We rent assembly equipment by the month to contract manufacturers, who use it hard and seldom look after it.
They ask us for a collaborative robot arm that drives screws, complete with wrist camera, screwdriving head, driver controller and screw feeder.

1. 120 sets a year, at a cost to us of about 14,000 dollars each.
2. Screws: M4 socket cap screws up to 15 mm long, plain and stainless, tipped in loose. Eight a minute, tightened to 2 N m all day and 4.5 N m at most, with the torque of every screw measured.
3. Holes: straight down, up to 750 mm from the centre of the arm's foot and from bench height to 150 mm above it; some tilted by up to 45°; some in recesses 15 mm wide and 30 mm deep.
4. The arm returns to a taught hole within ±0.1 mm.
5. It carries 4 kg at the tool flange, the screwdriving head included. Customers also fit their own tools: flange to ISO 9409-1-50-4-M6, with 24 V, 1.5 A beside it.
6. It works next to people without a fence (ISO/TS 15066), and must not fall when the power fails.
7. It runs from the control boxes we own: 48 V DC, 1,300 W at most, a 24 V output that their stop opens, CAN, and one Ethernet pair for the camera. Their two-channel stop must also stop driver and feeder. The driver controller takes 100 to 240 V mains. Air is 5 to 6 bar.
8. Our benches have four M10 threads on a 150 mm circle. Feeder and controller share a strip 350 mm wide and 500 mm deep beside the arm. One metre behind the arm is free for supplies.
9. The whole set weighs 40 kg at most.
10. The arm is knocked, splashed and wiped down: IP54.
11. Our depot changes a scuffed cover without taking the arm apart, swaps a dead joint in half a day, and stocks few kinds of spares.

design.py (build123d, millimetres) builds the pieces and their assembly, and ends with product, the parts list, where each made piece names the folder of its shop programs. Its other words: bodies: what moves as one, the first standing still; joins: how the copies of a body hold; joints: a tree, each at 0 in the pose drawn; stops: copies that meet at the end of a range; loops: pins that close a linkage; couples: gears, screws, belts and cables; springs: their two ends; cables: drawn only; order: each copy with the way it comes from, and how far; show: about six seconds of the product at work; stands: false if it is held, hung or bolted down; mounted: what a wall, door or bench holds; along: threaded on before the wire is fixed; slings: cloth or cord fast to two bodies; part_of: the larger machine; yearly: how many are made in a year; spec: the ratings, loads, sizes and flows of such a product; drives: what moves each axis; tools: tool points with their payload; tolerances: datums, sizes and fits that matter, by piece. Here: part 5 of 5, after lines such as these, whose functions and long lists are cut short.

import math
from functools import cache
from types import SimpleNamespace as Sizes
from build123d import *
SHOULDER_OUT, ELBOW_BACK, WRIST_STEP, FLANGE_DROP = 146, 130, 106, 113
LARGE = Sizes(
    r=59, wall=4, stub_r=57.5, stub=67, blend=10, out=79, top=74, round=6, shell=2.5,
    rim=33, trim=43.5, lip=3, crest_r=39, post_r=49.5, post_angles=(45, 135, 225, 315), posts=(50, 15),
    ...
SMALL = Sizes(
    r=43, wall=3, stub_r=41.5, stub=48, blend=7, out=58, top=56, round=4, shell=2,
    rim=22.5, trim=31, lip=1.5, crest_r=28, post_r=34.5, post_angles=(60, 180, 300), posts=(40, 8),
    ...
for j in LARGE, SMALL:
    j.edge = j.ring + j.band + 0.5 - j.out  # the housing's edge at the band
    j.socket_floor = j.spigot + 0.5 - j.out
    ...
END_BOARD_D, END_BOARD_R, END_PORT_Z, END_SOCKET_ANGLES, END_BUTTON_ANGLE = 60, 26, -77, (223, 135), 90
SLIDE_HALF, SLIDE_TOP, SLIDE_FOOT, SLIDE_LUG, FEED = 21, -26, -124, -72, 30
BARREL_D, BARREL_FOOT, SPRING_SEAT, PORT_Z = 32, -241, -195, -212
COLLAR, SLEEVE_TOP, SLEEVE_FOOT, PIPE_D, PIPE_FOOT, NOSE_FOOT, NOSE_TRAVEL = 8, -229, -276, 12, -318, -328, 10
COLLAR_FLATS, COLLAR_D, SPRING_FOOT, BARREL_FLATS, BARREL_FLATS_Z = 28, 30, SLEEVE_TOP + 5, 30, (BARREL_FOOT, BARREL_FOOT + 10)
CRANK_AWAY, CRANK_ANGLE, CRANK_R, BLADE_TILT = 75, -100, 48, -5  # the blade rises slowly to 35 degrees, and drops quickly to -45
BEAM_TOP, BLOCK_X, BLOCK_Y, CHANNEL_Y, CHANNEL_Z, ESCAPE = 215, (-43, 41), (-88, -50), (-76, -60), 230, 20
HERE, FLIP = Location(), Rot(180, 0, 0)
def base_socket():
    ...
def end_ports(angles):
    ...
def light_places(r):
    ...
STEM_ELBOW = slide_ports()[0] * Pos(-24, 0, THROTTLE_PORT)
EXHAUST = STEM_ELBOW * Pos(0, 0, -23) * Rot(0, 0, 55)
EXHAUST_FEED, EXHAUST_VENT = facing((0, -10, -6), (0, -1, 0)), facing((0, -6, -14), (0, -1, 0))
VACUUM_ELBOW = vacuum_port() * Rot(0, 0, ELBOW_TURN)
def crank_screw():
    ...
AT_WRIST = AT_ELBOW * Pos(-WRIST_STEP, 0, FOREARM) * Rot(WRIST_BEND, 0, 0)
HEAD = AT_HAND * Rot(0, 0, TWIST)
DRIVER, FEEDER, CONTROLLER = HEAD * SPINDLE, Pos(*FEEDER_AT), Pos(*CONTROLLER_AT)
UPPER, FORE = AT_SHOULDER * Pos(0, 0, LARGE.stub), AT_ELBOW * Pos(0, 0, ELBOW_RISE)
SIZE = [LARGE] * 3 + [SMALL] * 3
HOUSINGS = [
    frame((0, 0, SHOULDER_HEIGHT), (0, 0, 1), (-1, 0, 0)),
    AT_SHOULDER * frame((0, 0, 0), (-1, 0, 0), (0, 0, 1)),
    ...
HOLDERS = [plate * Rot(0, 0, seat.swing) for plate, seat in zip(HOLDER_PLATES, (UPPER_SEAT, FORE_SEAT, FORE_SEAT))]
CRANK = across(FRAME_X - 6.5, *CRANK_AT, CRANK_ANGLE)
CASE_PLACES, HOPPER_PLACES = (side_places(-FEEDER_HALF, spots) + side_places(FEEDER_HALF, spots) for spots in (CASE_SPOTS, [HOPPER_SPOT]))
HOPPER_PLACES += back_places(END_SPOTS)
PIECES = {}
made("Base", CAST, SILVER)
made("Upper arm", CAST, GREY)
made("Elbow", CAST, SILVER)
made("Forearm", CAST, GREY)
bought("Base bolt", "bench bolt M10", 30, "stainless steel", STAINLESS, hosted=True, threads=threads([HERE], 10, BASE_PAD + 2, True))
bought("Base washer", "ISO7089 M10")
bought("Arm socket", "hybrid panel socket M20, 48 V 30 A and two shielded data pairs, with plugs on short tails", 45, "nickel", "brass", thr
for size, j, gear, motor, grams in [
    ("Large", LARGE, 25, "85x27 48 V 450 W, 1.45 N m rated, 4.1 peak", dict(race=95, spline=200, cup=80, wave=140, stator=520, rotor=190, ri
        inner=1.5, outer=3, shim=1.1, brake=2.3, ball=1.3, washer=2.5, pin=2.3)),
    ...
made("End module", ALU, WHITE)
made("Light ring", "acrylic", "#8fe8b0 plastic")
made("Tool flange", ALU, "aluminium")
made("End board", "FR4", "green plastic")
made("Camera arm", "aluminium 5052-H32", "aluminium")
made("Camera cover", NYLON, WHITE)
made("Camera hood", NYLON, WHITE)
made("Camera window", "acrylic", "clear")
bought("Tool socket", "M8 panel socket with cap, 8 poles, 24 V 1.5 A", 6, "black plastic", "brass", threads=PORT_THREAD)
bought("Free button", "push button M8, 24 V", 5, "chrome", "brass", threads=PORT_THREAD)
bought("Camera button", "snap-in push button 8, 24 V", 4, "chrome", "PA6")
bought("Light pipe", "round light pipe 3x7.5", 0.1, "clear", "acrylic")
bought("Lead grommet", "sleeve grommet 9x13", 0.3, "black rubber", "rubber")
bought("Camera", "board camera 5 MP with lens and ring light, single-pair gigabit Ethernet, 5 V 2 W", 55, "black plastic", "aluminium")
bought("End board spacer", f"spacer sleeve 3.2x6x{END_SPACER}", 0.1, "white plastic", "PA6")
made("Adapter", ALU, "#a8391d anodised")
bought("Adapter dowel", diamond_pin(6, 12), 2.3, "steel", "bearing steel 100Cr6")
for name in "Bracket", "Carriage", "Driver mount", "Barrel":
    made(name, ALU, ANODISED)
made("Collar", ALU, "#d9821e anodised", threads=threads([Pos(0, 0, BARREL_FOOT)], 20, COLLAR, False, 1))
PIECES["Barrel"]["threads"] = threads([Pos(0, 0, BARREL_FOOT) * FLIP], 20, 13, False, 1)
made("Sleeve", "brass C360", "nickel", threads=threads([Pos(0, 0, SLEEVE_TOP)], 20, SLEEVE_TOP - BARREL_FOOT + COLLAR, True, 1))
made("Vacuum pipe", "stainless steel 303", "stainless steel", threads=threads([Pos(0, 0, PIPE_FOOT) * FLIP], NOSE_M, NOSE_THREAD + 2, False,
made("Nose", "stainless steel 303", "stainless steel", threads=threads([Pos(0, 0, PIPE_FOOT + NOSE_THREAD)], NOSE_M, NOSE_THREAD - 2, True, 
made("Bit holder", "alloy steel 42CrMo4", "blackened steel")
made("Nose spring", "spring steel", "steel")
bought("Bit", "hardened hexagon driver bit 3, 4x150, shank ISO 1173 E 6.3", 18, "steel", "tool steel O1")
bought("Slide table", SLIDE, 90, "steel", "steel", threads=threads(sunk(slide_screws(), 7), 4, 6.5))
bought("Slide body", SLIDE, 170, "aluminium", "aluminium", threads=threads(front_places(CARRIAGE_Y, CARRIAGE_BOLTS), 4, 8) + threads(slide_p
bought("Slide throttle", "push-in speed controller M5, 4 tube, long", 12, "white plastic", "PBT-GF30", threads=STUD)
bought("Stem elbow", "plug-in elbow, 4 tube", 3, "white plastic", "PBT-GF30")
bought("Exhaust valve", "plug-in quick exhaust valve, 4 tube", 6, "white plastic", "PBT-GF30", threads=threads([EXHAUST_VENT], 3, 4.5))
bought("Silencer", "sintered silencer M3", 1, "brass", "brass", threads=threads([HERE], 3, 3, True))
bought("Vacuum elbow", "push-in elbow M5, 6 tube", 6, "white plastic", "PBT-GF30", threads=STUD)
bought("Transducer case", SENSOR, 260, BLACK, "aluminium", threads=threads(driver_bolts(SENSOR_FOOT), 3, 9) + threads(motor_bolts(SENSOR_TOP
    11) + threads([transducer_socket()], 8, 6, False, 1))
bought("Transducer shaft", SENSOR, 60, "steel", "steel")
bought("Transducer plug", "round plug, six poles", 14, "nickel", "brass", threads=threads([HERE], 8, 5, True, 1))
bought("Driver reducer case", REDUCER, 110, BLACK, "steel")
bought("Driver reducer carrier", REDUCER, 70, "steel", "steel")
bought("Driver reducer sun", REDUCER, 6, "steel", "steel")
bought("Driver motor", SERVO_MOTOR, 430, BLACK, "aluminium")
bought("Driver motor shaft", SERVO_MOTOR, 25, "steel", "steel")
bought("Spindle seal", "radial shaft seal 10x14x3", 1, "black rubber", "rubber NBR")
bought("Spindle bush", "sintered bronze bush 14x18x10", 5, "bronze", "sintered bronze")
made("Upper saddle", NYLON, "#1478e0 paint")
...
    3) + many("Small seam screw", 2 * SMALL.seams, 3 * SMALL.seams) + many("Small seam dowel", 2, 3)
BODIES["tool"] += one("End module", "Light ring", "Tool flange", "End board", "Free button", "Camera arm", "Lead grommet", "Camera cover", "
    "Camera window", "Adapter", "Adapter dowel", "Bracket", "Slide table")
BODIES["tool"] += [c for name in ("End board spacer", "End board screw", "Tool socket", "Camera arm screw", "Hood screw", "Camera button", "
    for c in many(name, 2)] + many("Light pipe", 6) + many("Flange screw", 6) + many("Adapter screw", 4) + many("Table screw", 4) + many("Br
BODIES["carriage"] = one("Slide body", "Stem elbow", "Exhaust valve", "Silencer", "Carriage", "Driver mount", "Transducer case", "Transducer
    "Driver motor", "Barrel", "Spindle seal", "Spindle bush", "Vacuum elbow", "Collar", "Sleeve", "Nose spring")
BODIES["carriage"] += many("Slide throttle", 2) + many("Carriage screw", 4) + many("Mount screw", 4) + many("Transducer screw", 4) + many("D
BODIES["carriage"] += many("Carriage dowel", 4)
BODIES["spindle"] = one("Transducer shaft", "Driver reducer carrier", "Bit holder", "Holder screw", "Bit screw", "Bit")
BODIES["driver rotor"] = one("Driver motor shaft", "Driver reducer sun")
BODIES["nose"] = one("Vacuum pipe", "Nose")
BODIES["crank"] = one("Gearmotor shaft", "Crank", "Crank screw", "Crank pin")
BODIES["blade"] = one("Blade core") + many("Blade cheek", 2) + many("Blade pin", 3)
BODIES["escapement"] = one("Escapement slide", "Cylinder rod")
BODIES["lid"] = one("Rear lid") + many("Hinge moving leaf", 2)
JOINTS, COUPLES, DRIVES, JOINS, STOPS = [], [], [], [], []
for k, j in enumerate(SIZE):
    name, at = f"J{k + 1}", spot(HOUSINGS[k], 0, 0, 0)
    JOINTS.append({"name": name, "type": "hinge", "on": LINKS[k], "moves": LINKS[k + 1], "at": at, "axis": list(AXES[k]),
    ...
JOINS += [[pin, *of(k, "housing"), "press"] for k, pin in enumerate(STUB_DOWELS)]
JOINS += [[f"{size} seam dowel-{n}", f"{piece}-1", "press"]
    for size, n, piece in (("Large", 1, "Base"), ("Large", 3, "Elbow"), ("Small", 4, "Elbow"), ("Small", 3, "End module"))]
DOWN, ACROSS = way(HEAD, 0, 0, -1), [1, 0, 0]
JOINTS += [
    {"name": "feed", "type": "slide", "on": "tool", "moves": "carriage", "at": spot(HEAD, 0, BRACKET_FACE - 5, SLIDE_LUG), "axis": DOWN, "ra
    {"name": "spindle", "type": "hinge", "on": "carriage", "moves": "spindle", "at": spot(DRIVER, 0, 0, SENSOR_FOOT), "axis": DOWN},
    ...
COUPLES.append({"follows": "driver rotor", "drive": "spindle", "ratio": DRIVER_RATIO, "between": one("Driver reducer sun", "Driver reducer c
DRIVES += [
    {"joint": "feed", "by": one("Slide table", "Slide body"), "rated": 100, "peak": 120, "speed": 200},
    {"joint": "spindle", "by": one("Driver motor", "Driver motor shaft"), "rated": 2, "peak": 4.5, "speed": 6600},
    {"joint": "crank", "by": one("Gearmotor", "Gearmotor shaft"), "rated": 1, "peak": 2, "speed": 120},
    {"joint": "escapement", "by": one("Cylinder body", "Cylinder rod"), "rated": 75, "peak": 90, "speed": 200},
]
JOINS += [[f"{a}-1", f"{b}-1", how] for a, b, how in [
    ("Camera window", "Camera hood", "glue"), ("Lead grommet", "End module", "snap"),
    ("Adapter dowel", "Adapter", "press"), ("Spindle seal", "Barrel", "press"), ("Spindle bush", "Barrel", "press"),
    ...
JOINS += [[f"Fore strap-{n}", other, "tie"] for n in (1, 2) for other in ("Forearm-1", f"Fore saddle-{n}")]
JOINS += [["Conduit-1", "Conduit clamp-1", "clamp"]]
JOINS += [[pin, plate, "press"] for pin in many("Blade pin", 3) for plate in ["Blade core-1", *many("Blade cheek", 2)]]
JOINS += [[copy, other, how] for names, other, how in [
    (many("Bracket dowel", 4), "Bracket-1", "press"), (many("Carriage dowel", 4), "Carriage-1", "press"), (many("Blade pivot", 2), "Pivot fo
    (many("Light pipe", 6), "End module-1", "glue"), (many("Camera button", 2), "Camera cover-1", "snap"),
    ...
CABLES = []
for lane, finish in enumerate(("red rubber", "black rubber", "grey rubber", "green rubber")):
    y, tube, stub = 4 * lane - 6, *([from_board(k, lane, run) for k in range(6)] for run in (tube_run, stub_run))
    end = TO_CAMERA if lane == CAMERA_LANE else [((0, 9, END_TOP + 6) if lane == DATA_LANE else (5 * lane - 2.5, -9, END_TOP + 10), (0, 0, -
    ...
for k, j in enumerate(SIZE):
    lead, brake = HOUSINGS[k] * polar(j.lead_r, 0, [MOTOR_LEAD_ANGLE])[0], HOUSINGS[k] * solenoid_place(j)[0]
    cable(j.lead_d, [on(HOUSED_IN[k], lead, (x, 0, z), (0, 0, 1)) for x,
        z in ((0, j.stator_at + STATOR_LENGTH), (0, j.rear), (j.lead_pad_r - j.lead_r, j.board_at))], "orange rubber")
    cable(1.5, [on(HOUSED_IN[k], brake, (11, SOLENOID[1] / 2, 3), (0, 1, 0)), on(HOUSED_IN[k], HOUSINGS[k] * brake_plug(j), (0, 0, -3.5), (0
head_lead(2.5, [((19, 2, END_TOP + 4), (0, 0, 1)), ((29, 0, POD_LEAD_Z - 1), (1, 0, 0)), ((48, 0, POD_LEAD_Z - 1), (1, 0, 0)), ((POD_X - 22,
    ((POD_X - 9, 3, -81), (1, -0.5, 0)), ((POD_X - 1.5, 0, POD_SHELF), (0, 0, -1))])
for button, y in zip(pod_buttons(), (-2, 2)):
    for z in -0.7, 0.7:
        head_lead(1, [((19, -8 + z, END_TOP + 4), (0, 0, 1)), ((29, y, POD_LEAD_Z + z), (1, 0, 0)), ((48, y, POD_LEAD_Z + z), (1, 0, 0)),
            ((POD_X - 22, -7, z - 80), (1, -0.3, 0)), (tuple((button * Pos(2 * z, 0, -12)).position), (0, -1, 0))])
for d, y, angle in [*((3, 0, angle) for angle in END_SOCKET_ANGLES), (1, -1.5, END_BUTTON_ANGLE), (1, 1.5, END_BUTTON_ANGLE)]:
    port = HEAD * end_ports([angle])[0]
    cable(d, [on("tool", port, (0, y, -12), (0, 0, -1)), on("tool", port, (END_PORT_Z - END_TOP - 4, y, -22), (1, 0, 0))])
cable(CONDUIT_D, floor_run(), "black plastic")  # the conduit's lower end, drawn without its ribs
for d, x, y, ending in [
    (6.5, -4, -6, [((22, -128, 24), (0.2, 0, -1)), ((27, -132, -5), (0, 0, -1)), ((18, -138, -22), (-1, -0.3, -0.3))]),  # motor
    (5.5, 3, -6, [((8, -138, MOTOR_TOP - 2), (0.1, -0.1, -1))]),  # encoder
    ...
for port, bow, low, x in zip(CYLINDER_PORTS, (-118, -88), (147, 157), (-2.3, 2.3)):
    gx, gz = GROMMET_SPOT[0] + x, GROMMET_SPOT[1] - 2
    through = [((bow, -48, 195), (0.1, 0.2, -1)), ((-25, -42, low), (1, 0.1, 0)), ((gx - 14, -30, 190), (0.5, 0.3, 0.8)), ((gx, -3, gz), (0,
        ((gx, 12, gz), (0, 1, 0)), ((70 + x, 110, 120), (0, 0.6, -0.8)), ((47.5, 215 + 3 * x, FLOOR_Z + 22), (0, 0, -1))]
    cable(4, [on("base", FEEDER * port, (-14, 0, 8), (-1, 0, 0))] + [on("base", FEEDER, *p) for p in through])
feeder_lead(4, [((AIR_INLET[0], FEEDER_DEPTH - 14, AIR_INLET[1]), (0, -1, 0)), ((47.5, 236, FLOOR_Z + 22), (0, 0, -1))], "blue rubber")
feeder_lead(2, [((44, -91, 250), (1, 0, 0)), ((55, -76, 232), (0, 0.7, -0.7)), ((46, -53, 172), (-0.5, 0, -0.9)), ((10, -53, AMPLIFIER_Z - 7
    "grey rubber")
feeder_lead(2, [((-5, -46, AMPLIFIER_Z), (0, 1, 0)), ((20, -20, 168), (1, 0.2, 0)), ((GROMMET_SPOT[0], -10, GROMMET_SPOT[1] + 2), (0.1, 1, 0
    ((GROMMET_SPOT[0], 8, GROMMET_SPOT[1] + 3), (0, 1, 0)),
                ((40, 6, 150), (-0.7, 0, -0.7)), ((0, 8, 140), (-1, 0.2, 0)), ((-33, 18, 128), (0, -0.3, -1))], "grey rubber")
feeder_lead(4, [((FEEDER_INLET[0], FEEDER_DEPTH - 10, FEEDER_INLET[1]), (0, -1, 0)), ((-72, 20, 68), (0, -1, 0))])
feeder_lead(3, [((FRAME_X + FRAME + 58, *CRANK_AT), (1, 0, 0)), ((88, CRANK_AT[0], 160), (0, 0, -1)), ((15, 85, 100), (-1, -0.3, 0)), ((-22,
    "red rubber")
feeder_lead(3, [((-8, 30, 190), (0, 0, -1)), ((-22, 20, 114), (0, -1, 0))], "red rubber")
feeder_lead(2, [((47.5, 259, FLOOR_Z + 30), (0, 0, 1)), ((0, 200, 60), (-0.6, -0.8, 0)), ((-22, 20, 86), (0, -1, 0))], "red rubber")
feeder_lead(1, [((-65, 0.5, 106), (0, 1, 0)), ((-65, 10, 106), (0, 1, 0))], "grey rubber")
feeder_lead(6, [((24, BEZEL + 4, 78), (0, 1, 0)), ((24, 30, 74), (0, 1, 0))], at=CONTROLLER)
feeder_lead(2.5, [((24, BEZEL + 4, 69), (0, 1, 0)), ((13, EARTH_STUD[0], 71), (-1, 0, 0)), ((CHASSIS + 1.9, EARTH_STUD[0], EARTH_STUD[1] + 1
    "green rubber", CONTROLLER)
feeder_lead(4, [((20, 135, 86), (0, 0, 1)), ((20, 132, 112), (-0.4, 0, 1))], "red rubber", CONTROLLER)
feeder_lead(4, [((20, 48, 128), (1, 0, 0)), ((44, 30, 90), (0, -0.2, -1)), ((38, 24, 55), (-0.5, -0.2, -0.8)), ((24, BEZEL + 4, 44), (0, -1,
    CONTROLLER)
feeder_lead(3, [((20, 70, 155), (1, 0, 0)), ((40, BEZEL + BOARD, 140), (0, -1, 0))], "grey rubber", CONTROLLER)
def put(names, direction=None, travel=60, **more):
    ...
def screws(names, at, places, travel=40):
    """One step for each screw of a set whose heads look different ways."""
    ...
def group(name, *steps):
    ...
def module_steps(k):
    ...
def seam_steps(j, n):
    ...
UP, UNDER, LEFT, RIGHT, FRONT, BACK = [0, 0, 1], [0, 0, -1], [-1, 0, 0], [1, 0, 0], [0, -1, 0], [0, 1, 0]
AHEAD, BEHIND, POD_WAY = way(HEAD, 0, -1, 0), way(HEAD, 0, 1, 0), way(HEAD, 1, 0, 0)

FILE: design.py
# The bench bolts stand early in this order, while the way above them is free; in fact they follow once J1's leads are plugged inside the foot
ORDER = [put(one("Base")), put(one("Large seam dowel"), UP), put(one("Arm socket"), way(base_socket())),
    put(many("Base washer", 4), UP, 80), put(many("Base bolt", 4), UP, 100)]
ORDER += [step for k in range(6) for step in module_steps(k)]
ORDER += [group("elbow", put(one("Elbow")), put(["Large seam dowel-3"], LEFT, 30), put(["Small seam dowel-4"], way(FORE), 30),
    put(one("Forearm"), way(FORE), 30), *seam_steps(SMALL, 3)),
    group("end module", put(one("End module")), put(["Small seam dowel-3"], UP, 30))]
for names, direction, j, n in [
    (["@J1"], UP, LARGE, 0), (["@J2"], LEFT, LARGE, 1), (one("Upper arm"), way(UPPER), LARGE, 3), (["@J3"], way(UPPER), LARGE, 4), (["@elbow"], RIGHT, LARGE, 2),
    (["@J4"], way(FORE), SMALL, 4), (["@J5"], LEFT, SMALL, 0), (["@J6"], way(AT_WRIST), SMALL, 1), (["@end module"], DOWN, SMALL, 2),
]:
    ORDER += [put(names, direction, 30), *seam_steps(j, n)]
for k, j in enumerate(SIZE):
    ORDER += [put(of(k, name, count), way(HOUSINGS[k]), 80) for name, count in (("trim", 1), ("cap", 1), ("cap screw", len(j.post_angles)))]
ORDER += [
    *screws(many("Tool socket", 2) + one("Free button"), HEAD, end_ports([*END_SOCKET_ANGLES, END_BUTTON_ANGLE]), 20),
    *screws(many("Light pipe", 6), HEAD, light_places(0), 15),
    group("flange", put(one("Tool flange")), put(many("End board spacer", 2), UP), put(one("End board"), UP), put(many("End board screw", 2), UP)),
    put(one("Light ring"), DOWN), put(["@flange"], DOWN), put(many("Flange screw", 6), DOWN),
    put(one("Camera arm"), POD_WAY), put(many("Camera arm screw", 2), POD_WAY, 90), put(one("Lead grommet"), POD_WAY, 90),
    group("dome", put(one("Camera cover")), put(many("Camera button", 2), AHEAD)), put(["@dome"], POD_WAY, 80),
    put(one("Camera"), DOWN), put(many("Camera screw", 2), DOWN, 90),
    group("hood", put(one("Camera hood")), put(one("Camera window"), UP, 90)), put(["@hood"], DOWN, 90), put(many("Hood screw", 2), DOWN, 100),
    group("adapter", put(one("Adapter")), put(one("Adapter dowel"), UP)), put(["@adapter"], DOWN), put(many("Adapter screw", 4), DOWN),
    group("slide", put(one("Bracket")), put(many("Bracket dowel", 2), BEHIND), put(many("Bracket dowel", 2, 2), AHEAD),
          put(one("Slide table", "Slide body"), AHEAD), put(many("Table screw", 4), BEHIND), put(many("Slide throttle", 2), UP),
          put(one("Stem elbow"), way(HEAD * STEM_ELBOW, -1, 0, 0), 20), put(one("Exhaust valve"), DOWN, 20), put(one("Silencer"), way(HEAD * EXHAUST * EXHAUST_VENT), 6)),
    put(["@slide"], AHEAD), put(many("Bracket screw", 2), AHEAD),
    group("carriage", put(one("Carriage")), put(many("Carriage dowel", 2), BEHIND), put(many("Carriage dowel", 2, 2), AHEAD)),
    put(["@carriage"], AHEAD), put(many("Carriage screw", 4), AHEAD),
    group("spindle", put(one("Transducer case", "Transducer shaft")), put(one("Bit holder"), DOWN), put(one("Holder screw"), POD_WAY),
        put(one("Transducer plug"), UP)),
    group("pipe", put(one("Sleeve")), put(one("Collar"), UP), put(one("Vacuum pipe"), UP, 110), put(one("Nose"), DOWN), put(one("Nose spring"), UP)),
    group("driver", put(one("Driver mount")), put(one("Barrel"), UP, 120), put(one("Spindle seal"), UP, 70), put(one("Spindle bush"), UP, 70),
        put(["@spindle"], UP, 70), put(many("Transducer screw", 4), DOWN, 130),
          put(one("Driver reducer case", "Driver reducer carrier", "Driver reducer sun"), UP), put(one("Driver motor", "Driver motor shaft"), UP),
          put(many("Driver motor screw", 2), UP, 100),
          put(one("Bit"), DOWN), put(one("Bit screw"), BEHIND, 20), put(["@pipe"], DOWN, 130), put(one("Vacuum elbow"), AHEAD)),
    put(["@driver"], AHEAD), put(many("Mount screw", 4), AHEAD),
]
for n, (saddle_copy, strap_copy) in enumerate([("Upper saddle-1", "Upper strap-1"), ("Fore saddle-1", "Fore strap-1"), ("Fore saddle-2", "Fore strap-2")]):
    out = way(HOLDERS[n])
    ORDER += [put([saddle_copy], out, 30), put([strap_copy], in_place="tied"), put(holder_copies(n)[:1], out, 30), put(holder_copies(n)[1:2], out, 30),
        put(holder_copies(n)[2:], out, 25)]
SIDE_COUNT = len(CASE_PLACES) // 2
ORDER += [
    put(one("Conduit"), in_place="threaded"),
    put(one("Air unit"), UP),
    group("blade", put(["Blade core-1"]), put(["Blade cheek-1"], LEFT), put(["Blade cheek-2"], RIGHT), put(many("Blade pin", 3), LEFT),
        put(one("Pivot fork"), UP), put(["Blade pivot-1"], LEFT), put(["Blade pivot-2"], RIGHT)),
    group("crank", put(one("Crank")), put(one("Crank pin"), LEFT)),
    group("chute", put(one("Vibrator")), put(["Chute rail-1"], LEFT), put(["Chute rail-2"], RIGHT), put(many("Rail screw", 2), LEFT),
        put(many("Rail nut", 2), RIGHT)),
    group("works", put(one("Feeder frame")), put(one("Gearmotor", "Gearmotor shaft"), RIGHT), put(many("Gearmotor screw", 2), LEFT), put(["@crank"], LEFT),
        put(one("Crank screw"), way(CRANK * crank_screw()), 15),
          put(["@blade"], LEFT), put(many("Fork screw", 2), RIGHT), put(["@chute"], FRONT, 170),
          put(many("Vibrator screw", 2), RIGHT),
          put(one("Beam plate"), FRONT), put(many("Plate screw", 2), FRONT),
          put(many("Guard post", 2), LEFT), put(one("Head guard"), FRONT, 160), put(many("Guard screw", 2), LEFT)),
    group("escapement", put(one("Escapement block")), put(one("Escapement slide"), UP), put(one("Cylinder body", "Cylinder rod"), LEFT),
        put(many("Cylinder screw", 2), LEFT, 70), put(many("Cylinder throttle", 2), UNDER),
          put(one("Escapement cover"), UP), put(many("Cover screw", 2), UP), put(one("Screw sensor"), FRONT), put(many("Sensor screw", 2), FRONT),
          put(one("Feeder beam"), UNDER), put(many("Block screw", 2), UNDER),
          put(one("Sensor amplifier"), UNDER), put(one("Amplifier screw"), RIGHT), put(one("Beam plug"), FRONT, 20)),
    group("front", put(one("Feeder front")), put(many("Feeder standoff", 4), FRONT), put(one("Keypad"), FRONT), put(many("Hole plug", 2) + one("Grommet"), FRONT),
        put(one("Feeder board"), BACK), put(many("Feeder board screw", 4), BACK)),
    group("back", put(one("Feeder back")), put(one("Feeder socket", "Air inlet"), BACK), put(many("Panel nut", 2), FRONT),
        put(one("Hopper end"), FRONT), put(many("Hopper screw", 2, 2), BACK), put(many("Hopper nut", 2, 2), FRONT, 20)),
    group("hopper", put(one("Right hopper half")), put(one("Hopper spacer"), LEFT), put(one("Left hopper half"), LEFT), put(many("Spacer screw", 2), RIGHT),
        put(many("Spacer nut", 2), LEFT), put(one("Bulkhead"), FRONT)),
    group("left side", put(one("Left side")), put(["Grip-1"], LEFT)), group("right side", put(one("Right side")), put(["Grip-2"], RIGHT)),
    group("lid", put(one("Front lid")), put(one("Rear lid"), BACK), *[put([f"Hinge fixed leaf-{n}", f"Hinge moving leaf-{n}"], UP) for n in (1, 2)]),
    group("feeder", put(one("Feeder floor")), put(many("Foot", 4), UNDER), put(one("Feeder valve"), UP), put(many("Valve screw", 2), UNDER), put(["@works"], UP),
        put(many("Frame screw", 2), UNDER),
          put(["@front"], FRONT, 70), put(many("Floor screw", 2), FRONT), put(["@escapement"], FRONT), put(many("Beam screw", 2), FRONT, 80),
          put(["@hopper"], BACK, 170), put(["@back"], BACK, 90), put(many("Floor screw", 2, 2), BACK),
          put(["@left side"], LEFT), put(many("Side screw", SIDE_COUNT), LEFT), put(["@right side"], RIGHT), put(many("Side screw", SIDE_COUNT, SIDE_COUNT), RIGHT),
          *screws(many("Hopper screw", 2), FEEDER, HOPPER_PLACES), *screws(many("Hopper nut", 2), FEEDER, [p * FLIP for p in HOPPER_PLACES], 20),
          put(["@lid"], UP, 70), put(many("Lid screw", 2), UP)),
    put(["@feeder"], RIGHT),
    group("panel", put(one("Panel board")), put(many("Key", 6) + many("Lamp", 5) + one(*PANEL_PARTS), FRONT)),
    group("bezel", put(one("Controller front")), put(one("Overlay"), FRONT), put(one("Mains socket", "Motor socket"), FRONT), put(["@panel"], BACK),
        put(many("Panel screw", 3), BACK)),
    group("controller", put(one("Controller chassis")), put(many("Servo standoff", 6) + one("Earth stud"), LEFT), put(one("Earth lug"), RIGHT),
        put(one("Earth nut"), RIGHT),
          put(one("Servo board"), RIGHT), put(many("Servo board screw", 6), RIGHT), put(one("Power supply"), RIGHT), put(many("Supply screw", 2), LEFT),
          put(one("Controller cover"), FRONT, 170), put(["@bezel"], FRONT), put(many("Controller screw", 6), LEFT),
          put(one("Earth bar"), FRONT), put(one("Earth bar screw"), LEFT), put(many("Earth screw", 2), FRONT)),
    put(["@controller"], UP, 200),
]

product = {
    "name": "Collaborative screwdriving robot with controller and feeder",
    "yearly": 120,
    "pieces": PIECES,
    "bodies": BODIES,
    "joins": JOINS,
    # Pin holes that are reamed through both pieces in one set-up; the pieces then stay together as a set
    "tolerances": {"together": [["Blade core", "Blade cheek"]]},
    "joints": JOINTS,
    "couples": COUPLES,
    "drives": DRIVES,
    "loops": [{"type": "slot", "between": ["blade", "crank"], "at": spot(FEEDER * CRANK, CRANK_R, 0, -3.5), "axis": ACROSS, "along": way(CRANK, 1, 0, 0)}],
    "stops": STOPS + [
        {"joint": "feed", "at": 0, "between": one("Slide body", "Slide table")}, {"joint": "feed", "at": FEED, "between": one("Slide body", "Slide table")},
        {"joint": "nose", "at": 0, "between": one("Vacuum pipe", "Sleeve")}, {"joint": "nose", "at": NOSE_TRAVEL, "between": one("Vacuum pipe", "Barrel")},
        {"joint": "escapement", "at": 0, "between": one("Cylinder rod", "Cylinder body")},
        {"joint": "escapement", "at": ESCAPE, "between": one("Cylinder rod", "Cylinder body")},
        {"joint": "lid", "at": 0, "between": one("Rear lid", "Feeder back")},
    ],
    "springs": [{"copy": "Nose spring-1", "from": ["nose", spot(DRIVER, 0, 0, SPRING_FOOT)], "to": ["carriage", spot(DRIVER, 0, 0, SPRING_SEAT)]}],
    "slings": [["Conduit-1", "upper arm", "forearm"]],  # a springy tube that bows between its clamps
    "cables": CABLES,
    # The arm's rated 4 kg include the head's 2.5; here they hang on the flange in addition to it
    "tools": [{"on": "Tool flange-1", "at": spot(HEAD, 0, 0, -FLANGE_DROP), "payload_kg": 4}],
    "order": ORDER,
    "stands": False,
    # Base and air unit are bolted to the bench, which is no part of the set; controller and feeder stand on it
    "mounted": one("Base", "Air unit", "Controller chassis") + many("Foot", 4),
    "part_of": "assembly bench",
    "show": [
        {"move": {"J1": 30, "J2": -4.75, "J3": -28.05, "J4": 32.8, "J6": -20, "crank": 180}, "seconds": 0.8},
        {"move": {"J1": 66.75, "J6": 0, "crank": 360, "escapement": ESCAPE}, "seconds": 0.7},
        {"move": {"J2": -5.5, "J3": -23.35, "J4": 28.85, "feed": FEED}, "seconds": 0.6},
        {"move": {"J2": -4.75, "J3": -28.05, "J4": 32.8, "feed": 0}, "seconds": 0.5},
        {"move": {"J1": 15, "J2": 2, "J3": -20, "J4": 8, "J5": 30, "J6": -45, "crank": 720, "escapement": 0}, "seconds": 1.2},
        {"move": {"feed": FEED, "nose": NOSE_TRAVEL, "spindle": 1440}, "seconds": 1, "steady": True},
        {"move": {"feed": 0, "nose": 0}, "seconds": 0.4},
        {"move": {f"J{k + 1}": 0 for k in range(6)}, "seconds": 0.9},
    ],
    "spec": {
        "grams": 34000,
        "volts": 48, "watts": 1300, "ip": 54,  # the arm's; the controller takes mains, the feeder 24 V, and neither is sealed
        # the vacuum that holds a screw
        "flows": [{"of": "air", "bar": 0.6, "in": spot(DRIVER, 0, 0, NOSE_FOOT + 2.5), "out": spot(DRIVER * VACUUM_ELBOW, 10, 0, 11), "bore": 2}],
        "loads": [{"joint": "spindle", "newton_metres": 4.5}],
    },
}
